Operators of large data centres need to link switches up to 10 km apart at 400 Gb/s. They need a QSFP-DD optical transceiver that takes eight electrical lanes from the switch and sends and receives over four pairs of single-mode fibre. Technicians swap it from the front aisle, bare-handed, with the switch running and the neighbouring ports cabled. The optical port must stay clean while no cable is in it.

The interfaces are fixed. The body is 18.35 x 8.5 mm, in a cage of 18.65 x 8.8 mm. A tab 10 mm wide stops it 48.2 mm inside the cage. Two sprung side flaps hold it 29.6 mm before that stop and must be spread to free it. A sprung heat sink rides on its top and needs a face 13 mm wide, flat within 0.05 mm. The card edge is 16.4 x 1.0 mm, with 76 contacts at 0.8 mm pitch. The cable has an MPO-12 plug with a sleeve of 12.4 x 7.7 mm and a ferrule face angled 8 degrees down.

We assemble optical modules by hand at benches. Our toolmaker allows two side cores in any one mould.

| Need | Target or limit |
|---|---|
| Yearly volume | 100,000 |
| Power | 12 W at most, from 3.3 V |
| Case temperature | 0 to 70 °C, with 2.5 m/s of air over the front |
| Room outside the cage | 21 mm wide, 15 mm high, 75 mm long |
| Mass | 100 g at most |
| Pull to release | 30 N at most, returning by itself |
| Pull the grip must bear | 50 N |
| Pull the latched body must hold | 125 N |
| Radio emission | EN 55032 class A |
| Housing, latch and port, without electronics and optics | 8 US dollars |

## Design

**What has to stay outside the cage**

I start with the plug, because it decides the outline. Its sleeve is 7.7 mm high, so the port's mouth needs about 8.0 mm. With a wall of only 0.65 mm above and below, that makes 9.3 mm, and the cage is 8.8 mm high. The port therefore can't go inside the cage. It gets a raised nose in front, 33.4 mm long, and the 58.3 mm behind it is left for the board and the chips.

The nose stands in the switch's air, so I use it for cooling as well. Seventy square pins, 1.3 mm wide and high, add about 330 mm² to a top face of about 550 mm². Shorter pins go underneath. Over its pins the nose is 13.1 mm high.

**Getting 10 W to the top face**

I budget 6 W for the signal processor, 2.4 W for the laser transmitter, 0.7 W for the receiver and 0.7 W lost in the converter that feeds the processor's core. That is about 10 W, or 3 A at 3.3 V. Nearly all of it must reach the top face, where the cage's heat sink rides.

The processor is 2.0 mm high and the optical units are 3.5 mm. One flat roof over both would leave 2.25 mm of pad on the processor: 6 W x 2.25 mm / (8 W/mK x 132 mm²) = 13 K. I step the roof down to a pedestal over each chip instead, so every pad is squeezed from 1.0 to 0.75 mm. The processor then runs 4.3 K over the shell, the transmitter 4.2 K and the small converter 7.7 K.

**Shells**

The cost aim rules out milling the shells from aluminium, with about a hundred pins on the pair. They have to be cast. Die-cast aluminium wants walls of about 1 mm, and beside the latch arms I have 0.83 mm, falling to about 0.65 mm with draft. Zinc fills that. The solid outline would weigh about 95 g in zinc, but roughly half of it is hollow, so the mass limit allows it. Only the heat sink's face is milled, for flatness, and the bosses are drilled and tapped. Copper and nickel plating keeps the seam conductive.

The shells meet 2.75 mm above the underside, level with the board. The top shell is then a deep tray that can lie upside down while it is filled, and the bottom shell is its lid. All side openings face straight left or right, so each shell needs at most two side cores, which is the toolmaker's limit. The receptacle needs only one, at the front.

Four M1.6 screws close the shells. Their bosses end in 3.3 mm spigots that enter 3.5 mm sockets and locate the bottom shell. The rear pair also locates the board, by notches.

**Freeing two flaps with one pull**

A hinged bail at the nose would put the technician's fingers beside the plug, between cabled neighbours. A pull tab reaches 31.5 mm in front of the port and still fits the 75 mm limit.

The tab is moulded in TPU over a slider of 0.38 mm stainless strip. A bridge over the port joins two arms that run back inside the side walls. They can't be threaded through closed slots, because they carry lugs and cams. So they are laid into open channels in the top shell, and walls on the bottom shell close over them. The strip is 420 steel, bent soft at a radius of 1.5 thicknesses and then hardened, since the cams rub on the cage's flaps.

Each arm ends in a curl with a 40 degree slope. At rest its crest lies 20.0 mm behind the nose, and the flap ends at 18.3 mm. A stroke of 1.6 mm brings the crest to 18.4 mm, just short of passing the flap's end. Even with the arm pressed onto its floor, the flap is lifted at least 0.25 mm clear of the shoulder. A lug under each arm then meets the end of a notch in the bottom shell, and further pull draws the module out.

Two springs of 0.35 mm wire push the slider back. At 2.1 N/mm they give 2.5 N each at rest and 5.8 N at full stroke, where they are 6.6 mm long and about 1 mm from solid.

**The port**

The port's latch fingers must spread 0.52 mm each to pass the plug's ridges. Over 8.5 mm of length that strains them by up to about 1%. Zinc yields near 0.25%, so the fingers can't be cast into the shells. They belong to a separate PA6 receptacle, whose flange sits in a groove in both shells.

The module's ferrule is fixed. The plug has its own spring, and a second one would lengthen the nose and move the fibres at every mating. A bulkhead in the top shell backs the ferrule. The ferrule's face looks 8 degrees up, to lie flat on the plug's.

The fibres need slack for errors in their length. Over the shorter run of 17.7 mm, 0.4 mm of slack makes a bow 1.7 mm high with a radius of about 9 mm. I specify G.657.B3 fibre, which takes 5 mm. A soft plug caps the ferrule while no cable is in; its seal against dust is to be tested.

**Board and radio noise**

The board has ten layers, with the fast pairs between ground planes and laser vias to reach them. It needs a board house that can drill 0.15 mm vias. The processor merges eight lanes of 53 Gb/s into four of 106 Gb/s. The chips, optical units, ferrule, pin keeper and screws are bought.

Conductive cords, squeezed from 0.8 to 0.6 mm, lie along both seams between the screws. A third crosses the card where it leaves the shells.

**Order of assembly**

The top shell lies upside down. The slider with its tab goes in, then the springs, the pads and the card's cord. The board and the port follow together, since the fibres join them. The bottom shell, with the seam cords already in it, closes from above, and slants on the slider's stop lugs lead them into their notches. Then come the screws, calibration and the dust plug.

**Check against the brief**

- Body, stop and flaps: met; 18.35 x 8.5 mm, stop face at 48.2 mm, shoulders 29.6 mm before it.
- Heat sink face: width met, 13.8 mm clear for the 13 mm needed; flatness to be measured after milling and plating.
- Card edge: size, count and pitch met. The six supply fingers are 0.62 mm wide, 0.04 mm over the standard's upper limit; before release they must be narrowed to 0.58 mm at most, etching tolerance included.
- Cable plug: its 12.4 x 7.7 mm sleeve has about 0.15 mm of room on each side at the port's tightest place; latching and the fit of the angled faces are to be tested with a cable.
- Power: met by the budget, about 10 W of 12 W; the processor's 1.8 V supply must fit in the rest.
- Case temperature, 10 km reach and radio emission: to be tested. The card edge is open at its sides and below, and relies on the cage for shielding.
- Room outside: met; 18.7 mm wide, 13.1 mm high, 64.9 mm long at rest and 66.5 mm with the tab pulled, within 21 x 15 x 75 mm.
- Bare-handed swap: only the TPU tab is held; the metal nose can be at 70 °C, so a hot-surface mark must be added.
- Mass: estimated at 55 g, to be weighed.
- Release: the springs take 11.6 N, which leaves 18 N for the flaps and friction; to be tested on a cage. The springs return the slider with at least 5 N, to be tried against friction.
- 50 N on the grip: met at room temperature. Each TPU rail sees about 6 MPa, or 12 MPa if one side takes it all; TPU bears about 30 MPa. Each stop lug bears 25 N on about 0.5 mm², or 50 MPa, and twice that if one side takes it all; zinc yields near 210 MPa. The warm tab and its hold on the slider need a pull test.
- 125 N on the latch: to be tested in a cage. The shoulders offer about 2.4 mm² a side, so they see about 26 MPa if the flaps cover them.
- Volume: casting, stamping and moulding suit 100,000 a year.
- Cost: not costed; quotes must be set against the 8 US dollars before tools are ordered. The cast shells, the one-piece slider and the four screws serve it.

Some trade-offs remain. The thumb pad hangs 0.25 mm into the plug's straight path and has to give way. That stays open: before release it must be raised by at least as much, or shown to give freely. The slider's arms have no lead-in over the top shell, so they are fitted by hand. The converter's pin numbers and land must be checked against its data sheet before boards are ordered. The model still has the 0.62 mm supply fingers and the unchecked pin numbers and land.

design.py (build123d, millimetres) builds the pieces and their assembly, and ends with product, the parts list, where each made piece names the folder of its shop programs. Its other words: bodies: what moves as one, the first standing still; joins: how the copies of a body hold; joints: a tree, each at 0 in the pose drawn; holds_by: the pair that keeps a setting, or hand, or load; stops: copies that meet at the end of a range; springs: their two ends; cables: drawn only; order: each copy with the way it comes from, and how far; show: about six seconds of the product at work; stands: false if it is held, hung or bolted down; mounted: what a wall, door or bench holds; comes_out: pulls right out; part_of: the larger machine; in_place: wound, tied or threaded where it sits; yearly: how many are made in a year; spec: the ratings, loads, sizes and flows of such a product; tools: tool points with their payload.

FILE: design.py
"""400G QSFP-DD optical transceiver, Type 2A, with an MPO-12 port.

x runs across, y from the pull tab to the card edge with 0 at the back of the nose, z up from the underside of the body.
"""
import math

from build123d import *


# Body, to the QSFP-DD module standard
WIDTH, HEIGHT, TIP = 18.35, 8.5, 58.3
HALF = WIDTH / 2
STOP = 48.2  # the face that meets the cage's stop tab
RECESS_HALF, RECESS_FLOOR = 5.3, 7.2
SHOULDER = STOP - 29.6  # QSFP-DD latch shoulders; the cage's flaps end 0.3 before them
POCKET_FRONT, POCKET_Z, POCKET_DEPTH, POCKET_RUNOUT = 12.8, (1.1, 7.0), 1.1, 22.0
SHOULDER_X = HALF - 0.35  # pressed onto their floors, the cams lift the flaps 0.25 past this edge
REAR, LIP_END, LIP_WIDTH = 43.5, 49.4, 14.4
TAIL = [(TIP, 6.55), (TIP - 0.3, 6.35), (52.5, 6.35), (51.8, 5.6), (REAR + 0.4, 5.6), (REAR, 5.2)]  # underside of the hood over the card
RAIL, SLOT_X, SLOT_FRONT, SLOT_FLOOR = 0.65, 6.9, 30.5, 7.3
RAIL_NOTCH = [(46.4, HEIGHT), (47.1, 7.7), (48.7, 7.7), (48.9, HEIGHT)]
SQUARE_HOLE, SQUARE_HOLE_AT = 2.1, (-6.95, 49.1)  # its inner side leaves a wall of 0.6 to the stop recess
LEAD_IN, EDGE, DRAFT = (2.5, 0.3), 0.25, 2

# Nose
NOSE, FRONT, NOSE_TOP, NOSE_BOTTOM, NOSE_HALF, PORT_HALF = -26.7, -33.4, 10.3, -1.5, 9.35, 7.35
STEP_Y, STEP_Z, STEP_R = -30.4, 9.6, 0.6  # the step under the slider's bridge
PIN, PIN_HIGH, PIN_PITCH, PIN_COUNT, PIN_FIELD = 1.3, 1.3, (2.8, 2.55), (7, 10), -12.4
UNDER_FRONT, UNDER_Z, UNDER_PIN, UNDER_PITCH, UNDER_ROWS = -13.4, -0.6, 1.1, (2.9, 2.7), 5
WINDOW, WINDOW_R, WINDOW_RIM, WINDOW_AT = (4.0, 2.6), 0.5, 0.15, (-16.9, 4.6)

# Seam: the shells seat on one plane, and the bottom shell's walls rise outside the slider's arms
SPLIT, SEAM_GAP = 2.75, 0.15
SEAM = [(NOSE, 6.7), (-24.6, 6.7), (-22.8, 7.8), (-9.2, 7.8), (-8.3, 7.3), (POCKET_FRONT - 0.1, 7.3)]

# Rooms inside
FLOOR, NOSE_ROOF, ROOM_R, FIT = 0.7, 9.1, 0.55, 0.05
NECK_FRONT, NECK_HALF, RIB, FIBRE_SLOT = -21.0, 4.8, 1.1, (3.8, 5.6)
ROOM_HALF, LEDGE_HALF, BED_HALF, WIDE_FRONT, WIDE_HALF = 6.7, 6.0, 4.85, 40.0, 8.35

# Screws, ISO 7046 M1.6 x 5; the ends of their bosses are spigots that locate the bottom shell and the board
SCREW_D, SCREW_PITCH, SCREW_LENGTH, SCREW_HEAD, SCREW_RIM, SCREW_Z = 1.6, 0.35, 5, 3.0, 0.3, 0.2
NOSE_SCREW, REAR_SCREW, BOSS, BOSS_FOOT = (5.5, UNDER_FRONT / 2), (6.1, 39.0), 3.3, 4.2
SCREWS = [(side * x, y) for x, y in (NOSE_SCREW, REAR_SCREW) for side in (-1, 1)]
SOCKET = BOSS + 0.2  # room for the plating, and for the scatter of both castings
TAP_DRILL, TAP_DEPTH, DRILL_DEPTH = 1.25, 4.3, 4.9

# Release slider
STRIP, PUNCH_R, PLAY, STROKE = 0.38, 0.2, 0.15, 1.6
BEND_R = 1.5 * STRIP  # bent soft, and hardened after
ARM_X, ARM_Z, ARM_HIGH, ARM_TOP = 8.2, 4.1, 2.4, 6.55
SKIRT_X, CAM_FLOOR = ARM_X - STRIP - PLAY, ARM_X - STRIP - 0.05  # the floor under the cams lies closer, since the arms are free to spring there
BRIDGE, BRIDGE_Z = (-33.3, -30.7), STEP_Z + 0.3  # the bridge clears the step: the arms alone guide the slider
PLATE_Y, PLATE_Z, KEY_HOLE, KEY_HOLES = (-34.0, -28.0), (1.2, 8.2), 2.0, [(-31.2, 3.2), (-31.2, 6.2)]
KEEL_Y, KEEL_Z, KEEL_LEAD = (-19.0, -8.8), 1.2, (0.6, 0.9)  # the stop lug under each arm; its slant leads it into its notch as the shells close
LUG_ROOT, LUG_ANGLE, LUG_LENGTH, LUG_HIGH, LUG_SLIT, ARM_WINDOW_FRONT = -10.2, 40, 1.8, 2.0, 0.5, -17.6  # the lug that pushes each spring
NIB_LENGTH, NIB_HIGH = 0.7, 0.7  # its tip, which enters the coils
LUG_Y = LUG_ROOT - (BEND_R + STRIP) * math.sin(math.radians(LUG_ANGLE)) - LUG_LENGTH * math.cos(math.radians(LUG_ANGLE))
# Each arm ends in a short curl, flush with the side; the stroke ends with the cage's flap just short of its crest
CAM_START, CAM_ANGLE, CAM_FALL, CAM_TIP = SHOULDER - 0.3, 40, 55, 0.4
CAM_RAMP = (HALF - ARM_X - (2 * BEND_R + STRIP) * (1 - math.cos(math.radians(CAM_ANGLE)))) / math.sin(math.radians(CAM_ANGLE))
GROOVE_RAMP, GROOVE_END = 20.3, 22.8  # behind the curl the groove's floor rises to the side

# Return springs, behind the windows: 2.5 N each at rest and 5.8 N at full stroke
SPRING_D, SPRING_WIRE, SPRING_COILS, SPRING_FREE, SPRING_FITTED, SPRING_X = 2.0, 0.35, 14, 9.4, 8.2, 6.65
SPRING_SEAT = LUG_Y - SPRING_FITTED

# Pull tab; it is soft, and its thumb pad gives 0.25 to a passing plug
TAB_HALF, TAB_INNER, TAB_REAR, TAB_END, TAB_CORNER, TAB_DRAFT = 9.05, 7.25, -27.0, -64.9, 4.2, 0.6
CHEEK_BOTTOM, CHEEK_FRONT, RAIL_BOTTOM, JOG, JOG_Y = -0.8, -35.0, 7.4, 0.6, -48.6
CHEEK_TOP = BRIDGE_Z + STRIP  # the rails rise gently to the nose, and bury the bends of the bridge
TAB_EDGE, DISH_FLOOR, DISH_REAR, OVAL, OVAL_Y = 0.45, 9.3, -52.7, (12.2, 4.8), -57.8

# MPO-12 port (IEC 61754-7) and MT ferrule (IEC 61754-5)
AXIS, MOUTH, FUNNEL = 4.4, (13.1, 8.0), 0.5
MATING_Y, CATCH = -23.0, 8.3  # the ferrules meet 8.3 behind the catches
BORE, KEYWAY, GUIDE_END, GUIDE_WIDTH, GUIDE_LEAD = (9.6, 5.05), 2.6, MATING_Y - 4.9, 7.6, 0.9
FINGER, FINGER_ROOT, FINGER_HIGH, FINGER_ROOT_R, HOOK_GAP, HOOK_LENGTH = 0.6, 0.9, 2.8, 0.3, 8.5, 1.9  # 10.8 over the fingers, inside the plug's sleeve
FLANGE, FLANGE_Y = (12.4, 9.6), (MATING_Y + 0.2, MATING_Y + 1.5)  # 0.5 beyond the nose of a latched plug
GATE_RELIEF = 1.0  # a round in the top shell's wall, for the stub of the gate on the flange's edge
MT, MT_LENGTH, MT_COLLAR, MT_COLLAR_LENGTH, MT_POLISH = (6.4, 2.5), 8.0, (7.0, 3.0), 2.0, 8
GUIDE_PIN, GUIDE_PITCH, GUIDE_PROUD, KEEPER, KEEPER_SLOT = 0.7, 4.6, 2.4, 1.0, (3.2, 0.6)
BULKHEAD = MATING_Y + MT_LENGTH + KEEPER + FIT  # it backs the ferrule, which stands still: the spring is the plug's

# Fibres, bend-insensitive to ITU-T G.657.B3 (R 5 at least)
# They lie in a bow of R 9, whose slack takes 0.2 of error in their length and 0.1 of play at their ends, at R 7 or more
FIBRE_PITCH, FIBRE_SLACK = 0.25, 0.4

# Dust plug
PLUG_HEAD, PLUG_WAIST, PLUG_GRIP = (12.3, 7.5), (8.2, 1.6), (9.2, 3.5)
PLUG_HEAD_Y, PLUG_END, PLUG_SQUEEZE = (-35.4, -33.3), -44.3, 0.25

# Board: QSFP-DD card, 16.4 x 1.0
CARD_WIDTH, CARD_THICK, CARD_Z, CARD_EDGE = 16.4, 1.0, 2.0, STOP + 8.6
CARD_TOP = CARD_Z + CARD_THICK
BOARD_FRONT, BOARD_HALF, NOTCH = -4.2, 6.5, BOSS + 2 * FIT

# Hot parts (size, place), and the flex tails of the optics, which a hot bar solders behind them
DSP, DSP_AT = (12, 12, 2.0), (0, 23.0)
CONVERTER, CONVERTER_AT = (3, 4, 1.0), (0, 39.1)
LASER, LASER_AT = (5.6, 11, 3.5), (-3.0, 8.2)
RECEIVER, RECEIVER_AT = (5.6, 8, 3.5), (3.0, 9.7)
FLEX_LENGTH, FLEX_THICK = 2.9, 0.15

# Thermal pads of 8 W/mK: the processor and the lasers run 4 K over the shell
PAD, PAD_FITTED, PAD_MARGIN, PAD_R = 1.0, 0.75, 0.25, 0.5
PEDESTAL, ROOF, REAR_PEDESTAL = [CARD_TOP + part[2] + PAD_FITTED for part in (DSP, LASER, CONVERTER)]
REAR_ROOF = 6.3  # clear of the converter's inductor

# Conductive cords: along each seam from screw to screw, and across the card, which this one holds down on its rib
GASKET_D, GASKET_FITTED, GASKET_X, GASKET_GROOVE, GASKET_LENGTH = 0.8, 0.6, 7.05, 1.0, 40.5
CARD_GASKET_Y, CARD_GASKET_LENGTH = REAR - RIB, 15

ON_BASE = (Align.CENTER, Align.CENTER, Align.MIN)


def room(steps, levels, reach, bosses=()):
    """The hollow of a shell behind the port: as wide as the (half width, y to) steps, drafted away from the seam, as deep as the (y, z) levels."""
    steps = [(MOUTH[0] / 2, NECK_FRONT), (NECK_HALF, NOSE_SCREW[1]), *steps, (WIDE_HALF, REAR + 2)]
    starts = [FRONT - 2] + [y for _, y in steps]
    with BuildPart() as hollow:
        with BuildSketch(Plane.XY.offset(SPLIT)) as plan:
            Polygon(*[(x, y) for (x, end), start in zip(steps, starts) for y in (start, end)], (0, REAR + 2), (0, FRONT - 2), align=None)
            for x, y in bosses:
                with Locations((x + BOSS / 2, y)):
                    SlotCenterToCenter(BOSS, BOSS, mode=Mode.SUBTRACT)
            mirror(about=Plane.YZ)
            fillet([v for v in plan.vertices() if any(abs(abs(v.X) - x) < 1e-6 for x, _ in steps)], ROOM_R)
        extrude(amount=reach)
        draft(hollow.faces().sort_by(Axis.Z)[1:-1], Plane.XY.offset(SPLIT), math.copysign(DRAFT, reach))
        with BuildSketch(Plane.YZ):
            Polygon((FRONT - 1, SPLIT - reach), *port_levels(math.copysign(1, reach)), *levels, (REAR + 1, SPLIT - reach), align=None)
        extrude(amount=HALF, both=True, mode=Mode.INTERSECT)
        floors = [f for f in hollow.faces().filter_by(Plane.XY) if f.area > 50 and (f.center().Z - SPLIT) / reach > 0.3]
        corners = [e for f in floors for e in f.edges() if not e.is_interior]
        fillet([e for e in corners if e.center().Y > BULKHEAD or e.center().Y < FLANGE_Y[0] and abs(e.center().X) > 1], 0.3)
    return hollow.part


def port_levels(way):
    """Roof (1) or floor (-1) of the port, with its funnel, the groove for the receptacle's flange, and the bulkhead; both have lead-ins."""
    mouth, groove, seam, lead = AXIS + way * MOUTH[1] / 2, AXIS + way * (FLANGE[1] / 2 + PLAY), SPLIT - way * 0.1, 0.25
    front, rear = FLANGE_Y[0], FLANGE_Y[1] + FIT
    return [(FRONT - 1, mouth + way * FUNNEL), (FRONT, mouth + way * FUNNEL), (FRONT + 2 * FUNNEL, mouth),
            (front - lead, mouth), (front, mouth + way * lead), (front, groove), (rear, groove), (rear, mouth + way * lead), (rear + lead, mouth),
            (BULKHEAD, mouth), (BULKHEAD, SPLIT + way * 0.4), (BULKHEAD + lead, seam), (BULKHEAD + RIB - 0.15, seam)]


def side_reliefs():
    """What both shells lose at their sides: room for the tab's cheeks, the step behind the nose, and the pockets for the cage's flaps."""
    with BuildPart() as reliefs:
        with BuildSketch():
            with Locations((PORT_HALF, NOSE)):
                RectangleRounded(3, NOSE - FRONT + 1, ROOM_R, align=(Align.MIN, Align.MAX))
            with Locations((HALF, 0)):
                Rectangle(1, TIP, align=Align.MIN)
        extrude(amount=NOSE_TOP, both=True)
        with BuildSketch(Plane.XY.offset(POCKET_Z[0])):
            Polygon((HALF + 1, POCKET_FRONT), (HALF - 0.3, POCKET_FRONT), (HALF - POCKET_DEPTH, SHOULDER),
                    (SHOULDER_X, SHOULDER), (HALF, POCKET_RUNOUT), (HALF + 1, POCKET_RUNOUT), align=None)
        extrude(amount=POCKET_Z[1] - POCKET_Z[0])
        mirror(about=Plane.YZ)
    return reliefs.part


def cooling_pin(side, high):
    with BuildPart() as pin:
        with BuildSketch():
            Rectangle(side, side)
        extrude(amount=high, taper=6)
        fillet(pin.edges() - pin.edges().group_by(Axis.Z)[0], 0.2)
    return pin.part


def side_edges(shell, levels):
    """The long edges of a shell's sides at these heights."""
    return [e for e in shell.edges().filter_by(Axis.Y) if abs(e.center().X) > PORT_HALF + 1 and round(e.center().Z, 2) in levels]


def make_top_shell():
    with BuildPart() as shell:
        with BuildSketch(Plane.YZ):
            Polygon((FRONT + 0.15, SPLIT), (FRONT, STEP_Z - 1), (FRONT, STEP_Z), (STEP_Y, STEP_Z), (STEP_Y, NOSE_TOP), (0, NOSE_TOP),
                    (0, HEIGHT), (TIP, HEIGHT), *TAIL, (REAR - 0.1, SPLIT), align=None)
        extrude(amount=NOSE_HALF, both=True)
        add(side_reliefs(), mode=Mode.SUBTRACT)
        fillet([*shell.edges().group_by(Axis.Z)[-1].sort_by(Axis.Y)[:-1], *side_edges(shell, (HEIGHT,))], EDGE)
        fillet(shell.edges().filter_by(Axis.Y).filter_by_position(Axis.Z, STEP_Z - 0.01, STEP_Z + 0.01), STEP_R)

        # Each side is let in for the slider's arm and the bottom shell's wall, with a pocket for the spring
        with BuildPart(mode=Mode.PRIVATE) as channel:
            with BuildSketch(Plane.YZ.offset(SKIRT_X)):
                Polygon((NOSE, SPLIT), *SEAM, (POCKET_FRONT, SPLIT), align=None)
                offset(amount=SEAM_GAP, kind=Kind.INTERSECTION)
            extrude(amount=2)
            with BuildSketch(Plane.XY.offset(SPLIT)):
                Polygon((CAM_FLOOR, 0), (CAM_FLOOR, GROOVE_RAMP), (HALF, GROOVE_END), (HALF, 0), align=None)
                with Locations((SPRING_X - SPRING_D / 2 - PLAY, SPRING_SEAT)):
                    Rectangle(3, LUG_ROOT - SPRING_SEAT, align=Align.MIN)
            extrude(amount=ARM_Z + ARM_HIGH / 2 + PLAY - SPLIT)
            with Locations((HALF - 0.2, 0, SPLIT)):
                Box(1, REAR, SEAM_GAP, align=Align.MIN)
            mirror(about=Plane.YZ)
        add(channel.part, mode=Mode.SUBTRACT)

        # Inside: room for the fibres' bow, roofs just over the hot parts, and a rib with a rebate for the card's gasket
        dsp_front, dsp_rear = DSP_AT[1] - DSP[1] / 2, DSP_AT[1] + DSP[1] / 2
        rib_front, lip = CARD_GASKET_Y - GASKET_GROOVE / 2, CARD_GASKET_Y + GASKET_D / 2
        add(room([(ROOM_HALF, WIDE_FRONT)],
                 [(BULKHEAD + RIB, NOSE_ROOF), (-1.5, NOSE_ROOF), (-1, ROOF), (dsp_front - 1, ROOF), (dsp_front - 0.3, PEDESTAL),
                  (dsp_rear, PEDESTAL), (dsp_rear + 0.5, REAR_ROOF), (rib_front - 0.2, REAR_ROOF), (rib_front, CARD_TOP + GASKET_FITTED),
                  (lip, CARD_TOP + GASKET_FITTED), (lip, CARD_TOP + PLAY), (REAR + 1, CARD_TOP + PLAY)],
                 NOSE_ROOF - SPLIT + 0.5, (NOSE_SCREW, REAR_SCREW)), mode=Mode.SUBTRACT)
        with BuildSketch(Plane.XY.offset(REAR_PEDESTAL)):
            with Locations((0, CONVERTER_AT[1] - CONVERTER[1] / 2)):
                RectangleRounded(CONVERTER[0] + 0.4, CONVERTER[1] + 1.6, ROOM_R, align=(Align.CENTER, Align.MIN))
        extrude(amount=REAR_ROOF - REAR_PEDESTAL + 0.1, taper=-2 * DRAFT)

        # The relief for the receptacle's gate and the bulkhead's slot for the fibres are open to the seam
        with Locations((FLANGE[0] / 2 - PLAY, sum(FLANGE_Y) / 2, AXIS)):
            Cone(GATE_RELIEF + 0.05, GATE_RELIEF - 0.05, 2 * (AXIS - SPLIT), mode=Mode.SUBTRACT)
        with BuildSketch(across(BULKHEAD)):
            RectangleRounded(FIBRE_SLOT[0], 2 * FIBRE_SLOT[1], 0.6)
        extrude(amount=RIB, mode=Mode.SUBTRACT)

        # Tail: stop recess, long slot, notch in the rail, square hole and lead-in
        with Locations((-RECESS_HALF, STOP, RECESS_FLOOR)):
            Box(RECESS_HALF + HALF - RAIL, TIP - STOP, 2, align=Align.MIN, mode=Mode.SUBTRACT)
        with Locations((SLOT_X, SLOT_FRONT, SLOT_FLOOR)):
            Box(HALF - RAIL - SLOT_X, STOP - SLOT_FRONT, 2, align=Align.MIN, mode=Mode.SUBTRACT)
        with BuildSketch(Plane.YZ.offset(SLOT_X)):
            Polygon(*RAIL_NOTCH, align=None)
        extrude(amount=3, mode=Mode.SUBTRACT)
        with BuildSketch(Plane.XY.offset(HEIGHT)):
            with Locations(SQUARE_HOLE_AT):
                Rectangle(SQUARE_HOLE, SQUARE_HOLE)
        extrude(amount=3, dir=(0, 0, -1), taper=DRAFT, mode=Mode.SUBTRACT)
        with BuildSketch(Plane.YZ):
            Polygon((TIP - LEAD_IN[0], HEIGHT), (TIP, HEIGHT), (TIP, HEIGHT - LEAD_IN[1]), align=None)
        extrude(amount=HALF, both=True, mode=Mode.SUBTRACT)

        with Locations((0, PIN_FIELD, NOSE_TOP)), GridLocations(*PIN_PITCH, *PIN_COUNT):
            add(cooling_pin(PIN, PIN_HIGH))

        # Spigots, tapped for the screws
        with Locations(*[(x, y, CARD_Z) for x, y in SCREWS]):
            Cone(BOSS / 2 - FIT, BOSS / 2, SPLIT - CARD_Z, align=ON_BASE)
            Cylinder(SCREW_D / 2, 2 * TAP_DEPTH, mode=Mode.SUBTRACT)
            Cylinder(TAP_DRILL / 2, 2 * DRILL_DEPTH, mode=Mode.SUBTRACT)
    return shell.part


def make_bottom_shell():
    with BuildPart() as shell:
        with BuildSketch(Plane.YZ) as side:
            Polygon((FRONT + 0.15, SPLIT), (NOSE, SPLIT), *SEAM, (POCKET_FRONT, SPLIT), (REAR - 0.1, SPLIT), (REAR, 0), (0, 0), (0, UNDER_Z),
                    (UNDER_FRONT, UNDER_Z), (UNDER_FRONT - 0.1, NOSE_BOTTOM), (FRONT, NOSE_BOTTOM), (FRONT, NOSE_BOTTOM + 1), align=None)
            fillet(side.vertices().sort_by_distance(SEAM[-1])[0], EDGE)
        extrude(amount=NOSE_HALF, both=True)
        add(side_reliefs(), mode=Mode.SUBTRACT)
        fillet(side_edges(shell, (NOSE_BOTTOM, 0)), EDGE)

        # Lip under the card
        with BuildSketch():
            with Locations((0, REAR)):
                RectangleRounded(LIP_WIDTH, 2 * (LIP_END - REAR), 0.5)
        extrude(amount=FLOOR)

        # Between the tall walls, and inside
        with BuildSketch(Plane.XY.offset(SPLIT)):
            Rectangle(2 * (ARM_X + PLAY), 4 * TIP)
        extrude(amount=6, taper=-DRAFT, mode=Mode.SUBTRACT)
        bed = DSP[1] / 2 - 0.5  # the ledges widen to carry the board under the processor
        add(room([(LEDGE_HALF, DSP_AT[1] - bed), (BED_HALF, DSP_AT[1] + bed), (LEDGE_HALF, WIDE_FRONT)],
                 [(BULKHEAD + RIB, FLOOR), (REAR - RIB - 0.2, FLOOR), (REAR - RIB - 0.1, CARD_Z), (REAR + 1, CARD_Z)], -3.6), mode=Mode.SUBTRACT)
        with Locations(*SCREWS):
            Cone(BOSS_FOOT / 2 + 0.1, BOSS_FOOT / 2, CARD_Z, align=ON_BASE)

        # Ledges for the board, which the thermal pads press down, sockets for the spigots, and grooves for the gaskets
        with BuildSketch(Plane.XY.offset(CARD_Z)):
            with Locations((0, NOSE_SCREW[1])):
                Rectangle(2 * BOARD_HALF + 4 * FIT, REAR - NOSE_SCREW[1], align=(Align.CENTER, Align.MIN))
            with Locations(*SCREWS):
                Circle(SOCKET / 2)
        extrude(amount=SPLIT - CARD_Z, mode=Mode.SUBTRACT)
        with Locations((0, BOARD_FRONT + GASKET_LENGTH / 2, SPLIT - GASKET_FITTED)):
            Box(2 * GASKET_X + GASKET_GROOVE, GASKET_LENGTH + 2 * PLAY, GASKET_FITTED, align=ON_BASE, mode=Mode.SUBTRACT)

        # The ends of these two notches stop the slider
        with BuildSketch(Plane.XY.offset(KEEL_Z - 0.2)):
            with Locations((ARM_X + PLAY, KEEL_Y[1])):
                Rectangle(1.5, KEEL_Y[1] - KEEL_Y[0] + STROKE, align=Align.MAX)
            mirror(about=Plane.YZ)
        extrude(amount=SPLIT - KEEL_Z + 0.2, mode=Mode.SUBTRACT)

        with BuildSketch(Plane.YZ):
            with Locations(WINDOW_AT):
                RectangleRounded(*WINDOW, WINDOW_R)
        extrude(amount=NOSE_HALF, both=True, mode=Mode.SUBTRACT)
        fillet([e for e in shell.edges(Select.LAST) if abs(e.center().X) > HALF], WINDOW_RIM)

        under_pins = GridLocations(*UNDER_PITCH, PIN_COUNT[0], UNDER_ROWS).local_locations
        with Locations(Pos(0, UNDER_FRONT / 2, UNDER_Z) * Rot(180, 0, 0)):
            with Locations([p for p in under_pins if math.hypot(abs(p.position.X) - NOSE_SCREW[0], p.position.Y) > 1]):
                add(cooling_pin(UNDER_PIN, UNDER_Z - NOSE_BOTTOM))

        # Screw seats
        with Locations(*[Pos(x, y, SCREW_Z + SCREW_RIM) * Rot(180, 0, 0) for x, y in SCREWS]):
            CounterSinkHole(SCREW_D / 2 + 0.1, SCREW_HEAD / 2, SPLIT, 90)
            Cone(SCREW_HEAD / 2 + 0.1, SCREW_HEAD / 2 + 0.2, SCREW_Z + SCREW_RIM - UNDER_Z, align=ON_BASE, mode=Mode.SUBTRACT)
    return shell.part

def arm_outline():
    """One side of the slider as (y, z), from the front of the bridge round to its back, up to where the cam starts."""
    low, high, top = ARM_Z - ARM_HIGH / 2, ARM_Z + ARM_HIGH / 2, BRIDGE_Z - BEND_R
    (front, rear), (foot, head) = PLATE_Y, PLATE_Z
    return [(BRIDGE[0], top), (BRIDGE[0], head), (front, head), (front, foot), (rear, foot), (rear, low),
            (KEEL_Y[0], low), (KEEL_Y[0], KEEL_Z), (KEEL_Y[1] - KEEL_LEAD[0], KEEL_Z), (KEEL_Y[1], KEEL_Z + KEEL_LEAD[1]), (KEEL_Y[1], low),
            (CAM_START, low), (CAM_START, high), (KEEL_Y[1] + 4, high), (KEEL_Y[1] + 1, ARM_TOP),
            (rear, ARM_TOP), (rear, head), (BRIDGE[1], head), (BRIDGE[1], top)]


def bent_strip(start, heading, thick, radius, moves):
    """The section of a strip from the middle of its end: moves are (straight length, degrees bent to the left after it)."""
    with BuildSketch() as section:
        with BuildLine():
            at, way = Vector(start), Vector(heading)
            for length, angle in moves:
                if length:
                    at = Line(at, at + way * length) @ 1
                if angle:
                    bend = JernArc(at, way, radius + thick / 2, angle)
                    at, way = bend @ 1, bend % 1
        trace(line_width=thick)
    return section.sketch


def make_slider():
    middle = ARM_X - STRIP / 2
    with BuildPart() as slider:
        with BuildSketch(Plane.YZ.offset(ARM_X)) as arm:
            Polygon(*arm_outline(), align=None)
            fillet([v for v in arm.vertices() if v.X < CAM_START - 1 and v.Y < PLATE_Z[1] + 0.1], PUNCH_R)
            with Locations(*KEY_HOLES):
                Circle(KEY_HOLE / 2, mode=Mode.SUBTRACT)
            with Locations((LUG_ROOT, ARM_Z)):
                Rectangle(LUG_ROOT - ARM_WINDOW_FRONT, LUG_HIGH + 2 * LUG_SLIT, align=(Align.MAX, Align.CENTER), mode=Mode.SUBTRACT)
        extrude(amount=-STRIP)
        # Spring lug and its nib, bent in from the window
        for length, high in ((LUG_LENGTH, LUG_HIGH), (LUG_LENGTH + NIB_LENGTH, NIB_HIGH)):
            with BuildSketch(Plane.XY.offset(ARM_Z)):
                add(bent_strip((middle, LUG_ROOT), (0, -1), STRIP, BEND_R, [(0, -LUG_ANGLE), (length, 0)]))
            extrude(amount=high / 2, both=True)
        # Cam that lifts the cage's flap
        with BuildSketch(Plane.XY.offset(ARM_Z)):
            add(bent_strip((middle, CAM_START), (0, 1), STRIP, BEND_R, [(0, -CAM_ANGLE), (CAM_RAMP, CAM_ANGLE + CAM_FALL), (CAM_TIP, 0)]))
        extrude(amount=ARM_HIGH / 2, both=True)
        # Half of the bridge
        with BuildSketch(Plane.XZ.offset(-BRIDGE[1])):
            add(bent_strip((middle, BRIDGE_Z - BEND_R), (0, 1), STRIP, BEND_R, [(0, 90), (ARM_X - STRIP - BEND_R, 0)]))
        extrude(amount=BRIDGE[1] - BRIDGE[0])
        mirror(about=Plane.YZ)
    return slider.part


def make_pull_tab():
    rim, grip_top = TAB_HALF - TAB_INNER, BRIDGE_Z + JOG
    with BuildPart() as tab:
        with BuildSketch(Plane.XY.offset(grip_top + 1)):
            RectangleRounded(2 * TAB_HALF, -2 * TAB_END, TAB_CORNER)
            RectangleRounded(2 * TAB_INNER, -2 * DISH_REAR, 1.2, mode=Mode.SUBTRACT)
            split(bisect_by=Plane.XZ)
        extrude(amount=CHEEK_BOTTOM - grip_top - 2)
        draft(tab.faces().sort_by(Axis.Z)[1:-1], Plane.XY.offset(BRIDGE_Z), -TAB_DRAFT)
        with BuildSketch(Plane.YZ) as side:
            with BuildLine():
                Polyline((CHEEK_FRONT, CHEEK_BOTTOM), (TAB_REAR, CHEEK_BOTTOM), (TAB_REAR, CHEEK_TOP),
                         (JOG_Y, BRIDGE_Z), (JOG_Y - 1.2, grip_top), (TAB_END - 1, grip_top), (TAB_END - 1, RAIL_BOTTOM + JOG),
                         (JOG_Y - 3.2, RAIL_BOTTOM + JOG), (JOG_Y - 1.8, RAIL_BOTTOM), (CHEEK_FRONT - 10, RAIL_BOTTOM))
                TangentArc((CHEEK_FRONT - 10, RAIL_BOTTOM), (CHEEK_FRONT, CHEEK_BOTTOM), tangent=(1, 0))
            make_face()
            fillet([v for v in side.vertices() if TAB_END < v.X < JOG_Y + 0.1 or v.X > CHEEK_FRONT - 0.1], 0.9)
        extrude(amount=HALF, both=True, mode=Mode.INTERSECT)
        fillet(tab.edges(Select.NEW), TAB_EDGE)
        # Thumb dish with its oval panel
        with BuildSketch(Plane.XY.offset(DISH_FLOOR)):
            with Locations((0, TAB_END + rim + 0.3)):
                RectangleRounded(2 * TAB_INNER - 0.1, JOG_Y - TAB_END + 2, TAB_CORNER - rim, align=(Align.CENTER, Align.MIN))
        extrude(amount=2, taper=-12, mode=Mode.SUBTRACT)
        with BuildSketch(Plane.XY.offset(DISH_FLOOR)):
            with Locations((0, OVAL_Y)):
                SlotOverall(*OVAL)
        extrude(amount=-0.25, mode=Mode.SUBTRACT)
        # The cheeks are thinner beside the port's walls
        with BuildSketch(Plane.XY.offset(CHEEK_TOP)):
            RectangleRounded(2 * (PORT_HALF + PLAY), -2 * (FRONT - 0.6), ROOM_R)
        extrude(amount=CHEEK_TOP - CHEEK_BOTTOM, dir=(0, 0, -1), taper=-TAB_DRAFT, mode=Mode.SUBTRACT)
        add(make_slider(), mode=Mode.SUBTRACT)
    return tab.part


def make_spring():
    with BuildPart() as spring:
        with BuildSketch():
            Circle(SPRING_D / 2)
            Circle(SPRING_D / 2 - SPRING_WIRE, mode=Mode.SUBTRACT)
        extrude(amount=SPRING_FITTED)
    return spring.part


def across(y):
    """The plane across the port at y, with its normal toward the card edge."""
    return Plane((0, y, 0), x_dir=(-1, 0, 0), z_dir=(0, 1, 0))


def make_receptacle():
    inner, catch, root = BORE[0] / 2, MATING_Y - CATCH, sum(FLANGE_Y) / 2
    with BuildPart() as port:
        # Guides above and below the plug, the upper one with the keyway; their ends funnel the plug in
        with BuildSketch(across(root)):
            Rectangle(GUIDE_WIDTH, MOUTH[1] - 0.2)
            Rectangle(KEYWAY, MOUTH[1], align=(Align.CENTER, Align.MIN), mode=Mode.SUBTRACT)
        extrude(amount=GUIDE_END - root)
        with BuildSketch(across(root)):
            Rectangle(*BORE)
        extrude(amount=FRONT - root, taper=-0.6, mode=Mode.SUBTRACT)
        chamfer([e for e in port.edges().group_by(Axis.Y)[0] if abs(e.center().X) < GUIDE_WIDTH / 2 - 0.1 and abs(e.center().Z) < MOUTH[1] / 2 - 0.2], GUIDE_LEAD)
        with BuildSketch():
            with Locations((0, root)):
                Rectangle(FLANGE[0], FLANGE_Y[1] - FLANGE_Y[0])
        extrude(amount=FLANGE[1] / 2, both=True, taper=0.6)
        # Latch fingers: the plug's sleeve locks them, and their 45 degree hooks let go when it is drawn back
        crest, tip, back = catch - (inner - HOOK_GAP / 2), catch - HOOK_LENGTH, inner + FINGER
        with BuildSketch():
            Polygon((inner, root), (inner, catch), (HOOK_GAP / 2, crest), (HOOK_GAP / 2, crest - 0.15), (back - 0.3, tip),
                    (back - 0.1, tip), (back, crest), (back, GUIDE_END), (inner + FINGER_ROOT, root), align=None)
            mirror(about=Plane.YZ)
        extrude(amount=FINGER_HIGH / 2, both=True)
        # Their roots are rounded into the flange, clear of the plug's nose
        with Locations((0, FLANGE_Y[0])), GridLocations(2 * (inner - FINGER_ROOT_R), 0, 2, 1):
            Cylinder(FINGER_ROOT_R, FLANGE[1], mode=Mode.SUBTRACT)
        # Sleeve for the ferrule, whose collar seats on its end
        with BuildSketch(across(root)):
            RectangleRounded(MT[0] + 2.2, MT[1] + 2.2, 0.8)
        extrude(amount=MATING_Y + MT_LENGTH - MT_COLLAR_LENGTH - root)
        with BuildSketch(across(FLANGE_Y[0])):
            Rectangle(MT[0] + 2 * PLAY, MT[1] + 2 * PLAY)
        extrude(amount=MT_LENGTH, taper=0.6, mode=Mode.SUBTRACT)
    return port.part


def make_ferrule():
    with BuildPart() as ferrule:
        with BuildSketch(across(MT_LENGTH)):
            Rectangle(*MT_COLLAR)
        extrude(amount=-MT_COLLAR_LENGTH)
        with BuildSketch(across(MT_LENGTH)):
            Rectangle(*MT)
        extrude(amount=-MT_LENGTH - 0.1)
        # The polished face looks up, toward the keyway, to meet the down-angled plug of IEC 61754-7
        split(bisect_by=across(0).rotated((-MT_POLISH, 0, 0)))
        with Locations(across(MT_LENGTH)), GridLocations(GUIDE_PITCH, 0, 2, 1):
            Hole(GUIDE_PIN / 2)
    return ferrule.part


def make_pin_keeper():
    with BuildPart() as keeper:
        with BuildSketch(across(MT_LENGTH)):
            Rectangle(*MT_COLLAR)
        extrude(amount=KEEPER)
        # Slot for the fibres, and guide pins
        with Locations((0, MT_LENGTH, KEEPER_SLOT[1])):
            Box(KEEPER_SLOT[0], KEEPER, MT_COLLAR[1], align=(Align.CENTER, Align.MIN, Align.MAX), mode=Mode.SUBTRACT)
        with BuildSketch(across(MT_LENGTH)):
            with GridLocations(GUIDE_PITCH, 0, 2, 1):
                Circle(GUIDE_PIN / 2)
        extrude(amount=-MT_LENGTH - GUIDE_PROUD)
        fillet(keeper.edges().group_by(Axis.Y)[0], 0.25)
    return keeper.part


def make_dust_plug():
    neck = PLUG_END + 1.1
    with BuildPart() as plug:
        # Finger grip: waisted from above and from the side
        for plane, k, mode in ((Plane.XY.rotated((0, 0, 90)), 0, Mode.ADD), (Plane.YZ, 1, Mode.INTERSECT)):
            head, waist, grip = PLUG_HEAD[k] / 2, PLUG_WAIST[k] / 2, PLUG_GRIP[k] / 2
            with BuildSketch(plane):
                with BuildLine():
                    Polyline((neck + 1.5, waist), (neck, waist), (neck, grip), (PLUG_END, grip), (PLUG_END, 0), (PLUG_HEAD_Y[1], 0),
                             (PLUG_HEAD_Y[1], head), (PLUG_HEAD_Y[0], head))
                    Bezier((PLUG_HEAD_Y[0], head), (PLUG_HEAD_Y[0] - 1.5, waist), (neck + 1.5, waist))
                make_face()
                mirror(about=Plane.XZ)
            extrude(amount=PLUG_HEAD[0], both=True, mode=mode)
        fillet([e for e in plug.edges() if e.center().Y < PLUG_END + 0.6], 0.3)
        # Hollow stem that caps the ferrule, with a bead that the guides squeeze
        with BuildSketch(across(PLUG_HEAD_Y[1])):
            RectangleRounded(HOOK_GAP - 0.1, BORE[1] - 0.2, 0.6)
        extrude(amount=FLANGE_Y[0] - PLUG_HEAD_Y[1])
        with BuildSketch(Plane.YZ):
            with Locations(((FLANGE_Y[0] + GUIDE_END + GUIDE_LEAD) / 2, 0)), GridLocations(0, BORE[1] + 2 * PLUG_SQUEEZE - 0.8, 1, 2):
                Ellipse(1.5, 0.4)
        extrude(amount=GUIDE_WIDTH / 2 - 0.5, both=True)
        with BuildSketch(across(FLANGE_Y[0])):
            RectangleRounded(MT[0] + 0.4, MT[1] + 0.5, 0.3)
        extrude(amount=PLUG_HEAD_Y[1] - FLANGE_Y[0], taper=1, mode=Mode.SUBTRACT)
    return plug.part


def board_outline():
    with BuildSketch() as outline:
        half, front, rear, corner = CARD_WIDTH / 2, REAR_SCREW[1] - NOTCH / 2, REAR_SCREW[1] + NOTCH / 2, 0.3
        Polygon((0, BOARD_FRONT), (BOARD_HALF, BOARD_FRONT), (BOARD_HALF, front - corner), (BOARD_HALF - corner, front), (half - corner, rear),
                (half, rear + corner), (half, CARD_EDGE - corner), (half - corner, CARD_EDGE), (0, CARD_EDGE), align=None)
        with Locations((REAR_SCREW[0] + NOTCH / 2, REAR_SCREW[1])):
            SlotCenterToCenter(NOTCH, NOTCH, mode=Mode.SUBTRACT)
        mirror(about=Plane.YZ)
    return outline.sketch


def make_board():
    with BuildPart() as board:
        extrude(board_outline(), amount=CARD_THICK)
    return board.part


def block(length, width, high, corner):
    with BuildPart() as part:
        with BuildSketch():
            RectangleRounded(length, width, corner)
        extrude(amount=high)
    return part.part


def make_processor():
    return block(*DSP, 0.3)


def make_converter():
    return block(*CONVERTER, 0.3)


def optical_unit(size):
    with BuildPart() as unit:
        add(block(*size, 0.15))
        with Locations((0, size[1] / 2)):
            Box(size[0] - 0.4, FLEX_LENGTH, FLEX_THICK, align=(Align.CENTER, Align.MIN, Align.MIN))
    return unit.part


def make_transmitter():
    return optical_unit(LASER)


def make_receiver():
    return optical_unit(RECEIVER)


def thermal_pad(part):
    return block(part[0] - 2 * PAD_MARGIN, part[1] - 2 * PAD_MARGIN, PAD, PAD_R)


def make_processor_pad():
    return thermal_pad(DSP)


def make_converter_pad():
    return thermal_pad(CONVERTER)


def make_transmitter_pad():
    return thermal_pad(LASER)


def make_receiver_pad():
    return thermal_pad(RECEIVER)


def cord(length):
    with BuildPart() as gasket:
        with BuildSketch(across(0)):
            Circle(GASKET_D / 2)
        extrude(amount=length)
    return gasket.part


def make_gasket():
    return cord(GASKET_LENGTH)


def make_card_gasket():
    return cord(CARD_GASKET_LENGTH)


def make_screw():
    with BuildPart() as screw:
        with BuildSketch(Plane.XZ):
            Polygon((0, 0), (SCREW_HEAD / 2, 0), (SCREW_HEAD / 2, -SCREW_RIM), (SCREW_D / 2, (SCREW_D - SCREW_HEAD) / 2 - SCREW_RIM),
                    (SCREW_D / 2, -SCREW_LENGTH), (0, -SCREW_LENGTH), align=None)
        revolve(axis=Axis.Z)
        with BuildSketch():
            Rectangle(1.6, 0.4)
            Rectangle(0.4, 1.6)
        extrude(amount=-0.6, mode=Mode.SUBTRACT)
    return screw.part


def at(x=0, y=0, z=0):
    return (x, y, z - NOSE_BOTTOM)


if __name__ == "__main__":
    spring, screw, gasket = make_spring(), make_screw(), make_gasket()
    assembly = Compound(children=[
        Location(at()) * make_top_shell(),  # Top shell-1
        Location(at()) * make_bottom_shell(),  # Bottom shell-1
        Location(at()) * make_slider(),  # Release slider-1
        Location(at()) * make_pull_tab(),  # Pull tab-1
        *[Location(at(side * SPRING_X, SPRING_SEAT, ARM_Z), (-90, 0, 0)) * spring for side in (-1, 1)],  # Return spring
        Location(at(z=AXIS)) * make_receptacle(),  # MPO receptacle-1
        Location(at(0, MATING_Y, AXIS)) * make_ferrule(),  # MT ferrule-1
        Location(at(0, MATING_Y, AXIS)) * make_pin_keeper(),  # Guide pin keeper-1
        Location(at(z=AXIS)) * make_dust_plug(),  # Dust plug-1
        Location(at(z=CARD_Z)) * make_board(),  # Circuit board-1
        Location(at(*DSP_AT, CARD_TOP)) * make_processor(),  # Signal processor-1
        Location(at(*CONVERTER_AT, CARD_TOP)) * make_converter(),  # Converter-1
        Location(at(*LASER_AT, CARD_TOP)) * make_transmitter(),  # Transmitter-1
        Location(at(*RECEIVER_AT, CARD_TOP)) * make_receiver(),  # Receiver-1
        Location(at(*DSP_AT, CARD_TOP + DSP[2])) * make_processor_pad(),  # Processor pad-1
        Location(at(*CONVERTER_AT, CARD_TOP + CONVERTER[2])) * make_converter_pad(),  # Converter pad-1
        Location(at(*LASER_AT, CARD_TOP + LASER[2])) * make_transmitter_pad(),  # Transmitter pad-1
        Location(at(*RECEIVER_AT, CARD_TOP + RECEIVER[2])) * make_receiver_pad(),  # Receiver pad-1
        *[Location(at(side * GASKET_X, BOARD_FRONT, SPLIT - GASKET_FITTED + GASKET_D / 2)) * gasket for side in (-1, 1)],  # EMI gasket
        Location(at(CARD_GASKET_LENGTH / 2, CARD_GASKET_Y, CARD_TOP + GASKET_D / 2), (0, 0, 90)) * make_card_gasket(),  # Card gasket-1
        *[Location(at(x, y, SCREW_Z), (180, 0, 0)) * screw for x, y in SCREWS],  # Screw
    ])


def fibres(unit, unit_at, first, exit_x):
    """Four fibres from the ferrule's places first to first + 3, over their bow, to the front of an optical unit."""
    start, end, start_x = MATING_Y + MT_LENGTH, unit_at[1] - unit[1] / 2, (first - 5) * FIBRE_PITCH
    bow = 2 / math.pi * math.sqrt((end - start) * FIBRE_SLACK)
    way = [(start_x, start, AXIS), ((start_x + exit_x) / 2, (start + end) / 2, AXIS + bow), (exit_x, end, AXIS)]
    return [{"d": FIBRE_PITCH, "finish": "yellow plastic",
             "through": [["module", at(x + (k - 1.5) * FIBRE_PITCH, y, z), [0, 1, 0]] for x, y, z in way]} for k in range(4)]


PADS = ["Processor pad-1", "Converter pad-1", "Transmitter pad-1", "Receiver pad-1"]
CHIPS, OPTICS = ["Signal processor-1", "Converter-1"], ["Transmitter-1", "Receiver-1"]
SCREW_COPIES = [f"Screw-{k + 1}" for k in range(len(SCREWS))]
UP, DOWN, FORWARD, BACK = [0, 0, 1], [0, 0, -1], [0, -1, 0], [0, 1, 0]

product = {
    "name": "400G QSFP-DD optical transceiver",
    "yearly": 100000,
    "pieces": {
        "Top shell": {"folder": "top_shell", "material": "zinc", "finish": "#e4e4e6 bright nickel", "threads": [
            {"male": False, "d": SCREW_D, "pitch": SCREW_PITCH, "from": [x, y, CARD_Z], "to": [x, y, CARD_Z + TAP_DEPTH]} for x, y in SCREWS]},
        "Bottom shell": {"folder": "bottom_shell", "material": "zinc", "finish": "#e4e4e6 bright nickel"},
        "Release slider": {"folder": "release_slider", "material": "stainless steel 420", "finish": "stainless steel"},
        "Pull tab": {"folder": "pull_tab", "material": "TPU", "finish": "#3c86ea plastic"},
        "Return spring": {"folder": "return_spring", "material": "stainless steel 304", "finish": "stainless steel"},
        "MPO receptacle": {"folder": "mpo_receptacle", "material": "PA6 V0", "finish": "black plastic"},  # unfilled, so that the thin fingers fill
        "Dust plug": {"folder": "dust_plug", "material": "TPE", "finish": "#303030 plastic"},
        "Circuit board": {"folder": "circuit_board", "material": "FR4", "finish": "green"},  # ten layers of low-loss laminate
        # The pads' silicone is filled with ceramic to 8 W/mK, the gaskets' with nickel and graphite to conduct
        "Processor pad": {"folder": "processor_pad", "material": "silicone", "finish": "grey rubber"},
        "Converter pad": {"folder": "converter_pad", "material": "silicone", "finish": "grey rubber"},
        "Transmitter pad": {"folder": "transmitter_pad", "material": "silicone", "finish": "grey rubber"},
        "Receiver pad": {"folder": "receiver_pad", "material": "silicone", "finish": "grey rubber"},
        "EMI gasket": {"folder": "emi_gasket", "material": "silicone", "finish": "dark grey rubber"},
        "Card gasket": {"folder": "card_gasket", "material": "silicone", "finish": "dark grey rubber"},
        "MT ferrule": {"bought": "MT ferrule 12 fibres, single-mode, 8 degree polish", "material": "PPS-GF40", "finish": "dark grey plastic", "grams": 0.2},
        "Guide pin keeper": {"bought": "MT pin keeper with two 0.7 guide pins", "material": "stainless steel 304", "finish": "stainless steel", "grams": 0.2},
        "Signal processor": {"bought": "PAM4 DSP chip 8 x 53 to 4 x 106 Gb/s, BGA 12 x 12, 1.8 V interface, core 0.8 V 6 W",
                             "material": "FR4", "finish": "bright nickel", "grams": 0.9},  # a die on laminate under a plated copper lid
        "Converter": {"bought": "step-down converter chip TPS62874, QFN-24 3 x 4, 3.3 to 0.8 V 15 A, loss 0.7 W", "finish": "black plastic", "grams": 0.05},
        "Transmitter": {"bought": "fibre-pigtailed optical transmitter module with flex tail, four cooled 1310 nm EML lasers, 3.3 V 2.4 W",
                        "finish": "gold", "grams": 1.8},
        "Receiver": {"bought": "fibre-pigtailed optical receiver module with flex tail, four PIN photodiodes and amplifier, 3.3 V 0.7 W",
                     "finish": "gold", "grams": 1.0},
        "Screw": {"bought": "countersunk cross-recess screw ISO 7046 M1.6 x 5 with locking patch", "material": "stainless steel 304", "finish": "stainless steel",
                  "grams": 0.08, "threads": [{"male": True, "d": SCREW_D, "pitch": SCREW_PITCH, "from": [0, 0, -1], "to": [0, 0, -SCREW_LENGTH]}]},
    },
    "bodies": {"module": ["Top shell-1"], "release": ["Release slider-1", "Pull tab-1"], "plug": ["Dust plug-1"]},
    "joins": [["Pull tab-1", "Release slider-1", "overmould"],
              *[[part, "Circuit board-1", "solder"] for part in CHIPS + OPTICS],
              *[[part, "Circuit board-1", "glue"] for part in OPTICS],
              *[[pad, "Top shell-1", "glue"] for pad in PADS + ["Card gasket-1"]]],  # they cling by their own tack
    "joints": [
        {"name": "latch", "type": "slide", "on": "module", "moves": "release", "at": at(0, NOSE, ARM_Z), "axis": FORWARD, "range": [0, STROKE]},
        {"name": "plug", "type": "slide", "on": "module", "moves": "plug", "at": at(0, FRONT, AXIS), "axis": FORWARD, "range": [0, 12],
         "comes_out": True, "holds_by": ["Dust plug-1", "MPO receptacle-1"]}],
    "stops": [{"joint": "latch", "at": 0, "between": ["Release slider-1", "Bottom shell-1"]},
              {"joint": "latch", "at": STROKE, "between": ["Release slider-1", "Bottom shell-1"]},
              {"joint": "plug", "at": 0, "between": ["Dust plug-1", "MPO receptacle-1"]}],
    "springs": [{"copy": f"Return spring-{k}", "from": ["module", at(side * SPRING_X, SPRING_SEAT, ARM_Z)],
                 "to": ["release", at(side * SPRING_X, LUG_Y, ARM_Z)]} for k, side in ((1, -1), (2, 1))],
    "cables": fibres(LASER, LASER_AT, 1, -1.6) + fibres(RECEIVER, RECEIVER_AT, 9, 2.2),
    "order": [
        # Ferrule and optics come joined by their fibres, 18 and 21 long, over which the keeper's slot passes
        {"group": "port", "steps": [{"put": ["MT ferrule-1"]}, {"put": ["Guide pin keeper-1"], "from": BACK, "travel": 12},
                                    {"put": ["MPO receptacle-1"], "from": FORWARD, "travel": 12}]},
        # The chips are reflowed; then the optics are bonded on, and their tails soldered
        {"group": "electronics", "steps": [{"put": ["Circuit board-1"]}, {"put": CHIPS, "from": UP, "travel": 10},
                                           {"put": OPTICS, "from": UP, "travel": 10}]},
        {"group": "release", "steps": [{"put": ["Release slider-1"]}, {"put": ["Pull tab-1"], "in_place": "poured"}]},  # injected round the slider
        # The gaskets cling in their grooves by a sticky strip
        {"group": "base", "steps": [{"put": ["Bottom shell-1"]}, {"put": ["EMI gasket-1", "EMI gasket-2"], "from": UP, "travel": 10}]},
        {"put": ["Top shell-1"]},
        {"put": ["@release"], "path": [[0, -2.9, 0], [0, 0, -15]]},
        {"put": ["Return spring-1", "Return spring-2"], "from": DOWN, "travel": 10},
        {"put": PADS + ["Card gasket-1"], "from": DOWN, "travel": 10},
        {"put": ["@electronics", "@port"], "from": DOWN, "travel": 15},  # the fibres tie them together
        {"put": ["@base"], "from": DOWN, "travel": 15},
        {"put": SCREW_COPIES, "from": DOWN, "travel": 10},
        {"put": ["Dust plug-1"], "from": FORWARD, "travel": 40}],
    "show": [{"move": {"plug": 12}, "seconds": 1.5}, {"move": {"latch": STROKE}, "seconds": 1}, {"move": {"latch": 0}, "seconds": 0.5},
             {"move": {"latch": STROKE}, "seconds": 1}, {"move": {"latch": 0}, "seconds": 0.5}, {"move": {"plug": 0}, "seconds": 1.5}],

    "stands": False, "mounted": ["Top shell-1", "Bottom shell-1"], "part_of": "network switch",
    "spec": {
        "mates": [["Top shell-1", "QSFP-DD module"], ["MPO receptacle-1", "MPO adapter"], ["MT ferrule-1", "MT ferrule"]],
        "swap": {"pull": FORWARD, "grip": "Pull tab-1", "release": "latch", "tools": False},
        "volts": 3.3, "watts": 10,  # no air passes through it: the heat goes through the shell to the cage's sink
        "loads": [{"on": "Pull tab-1", "newtons": 50, "way": FORWARD, "at": at(0, OVAL_Y, DISH_FLOOR - 0.5)}]},
}
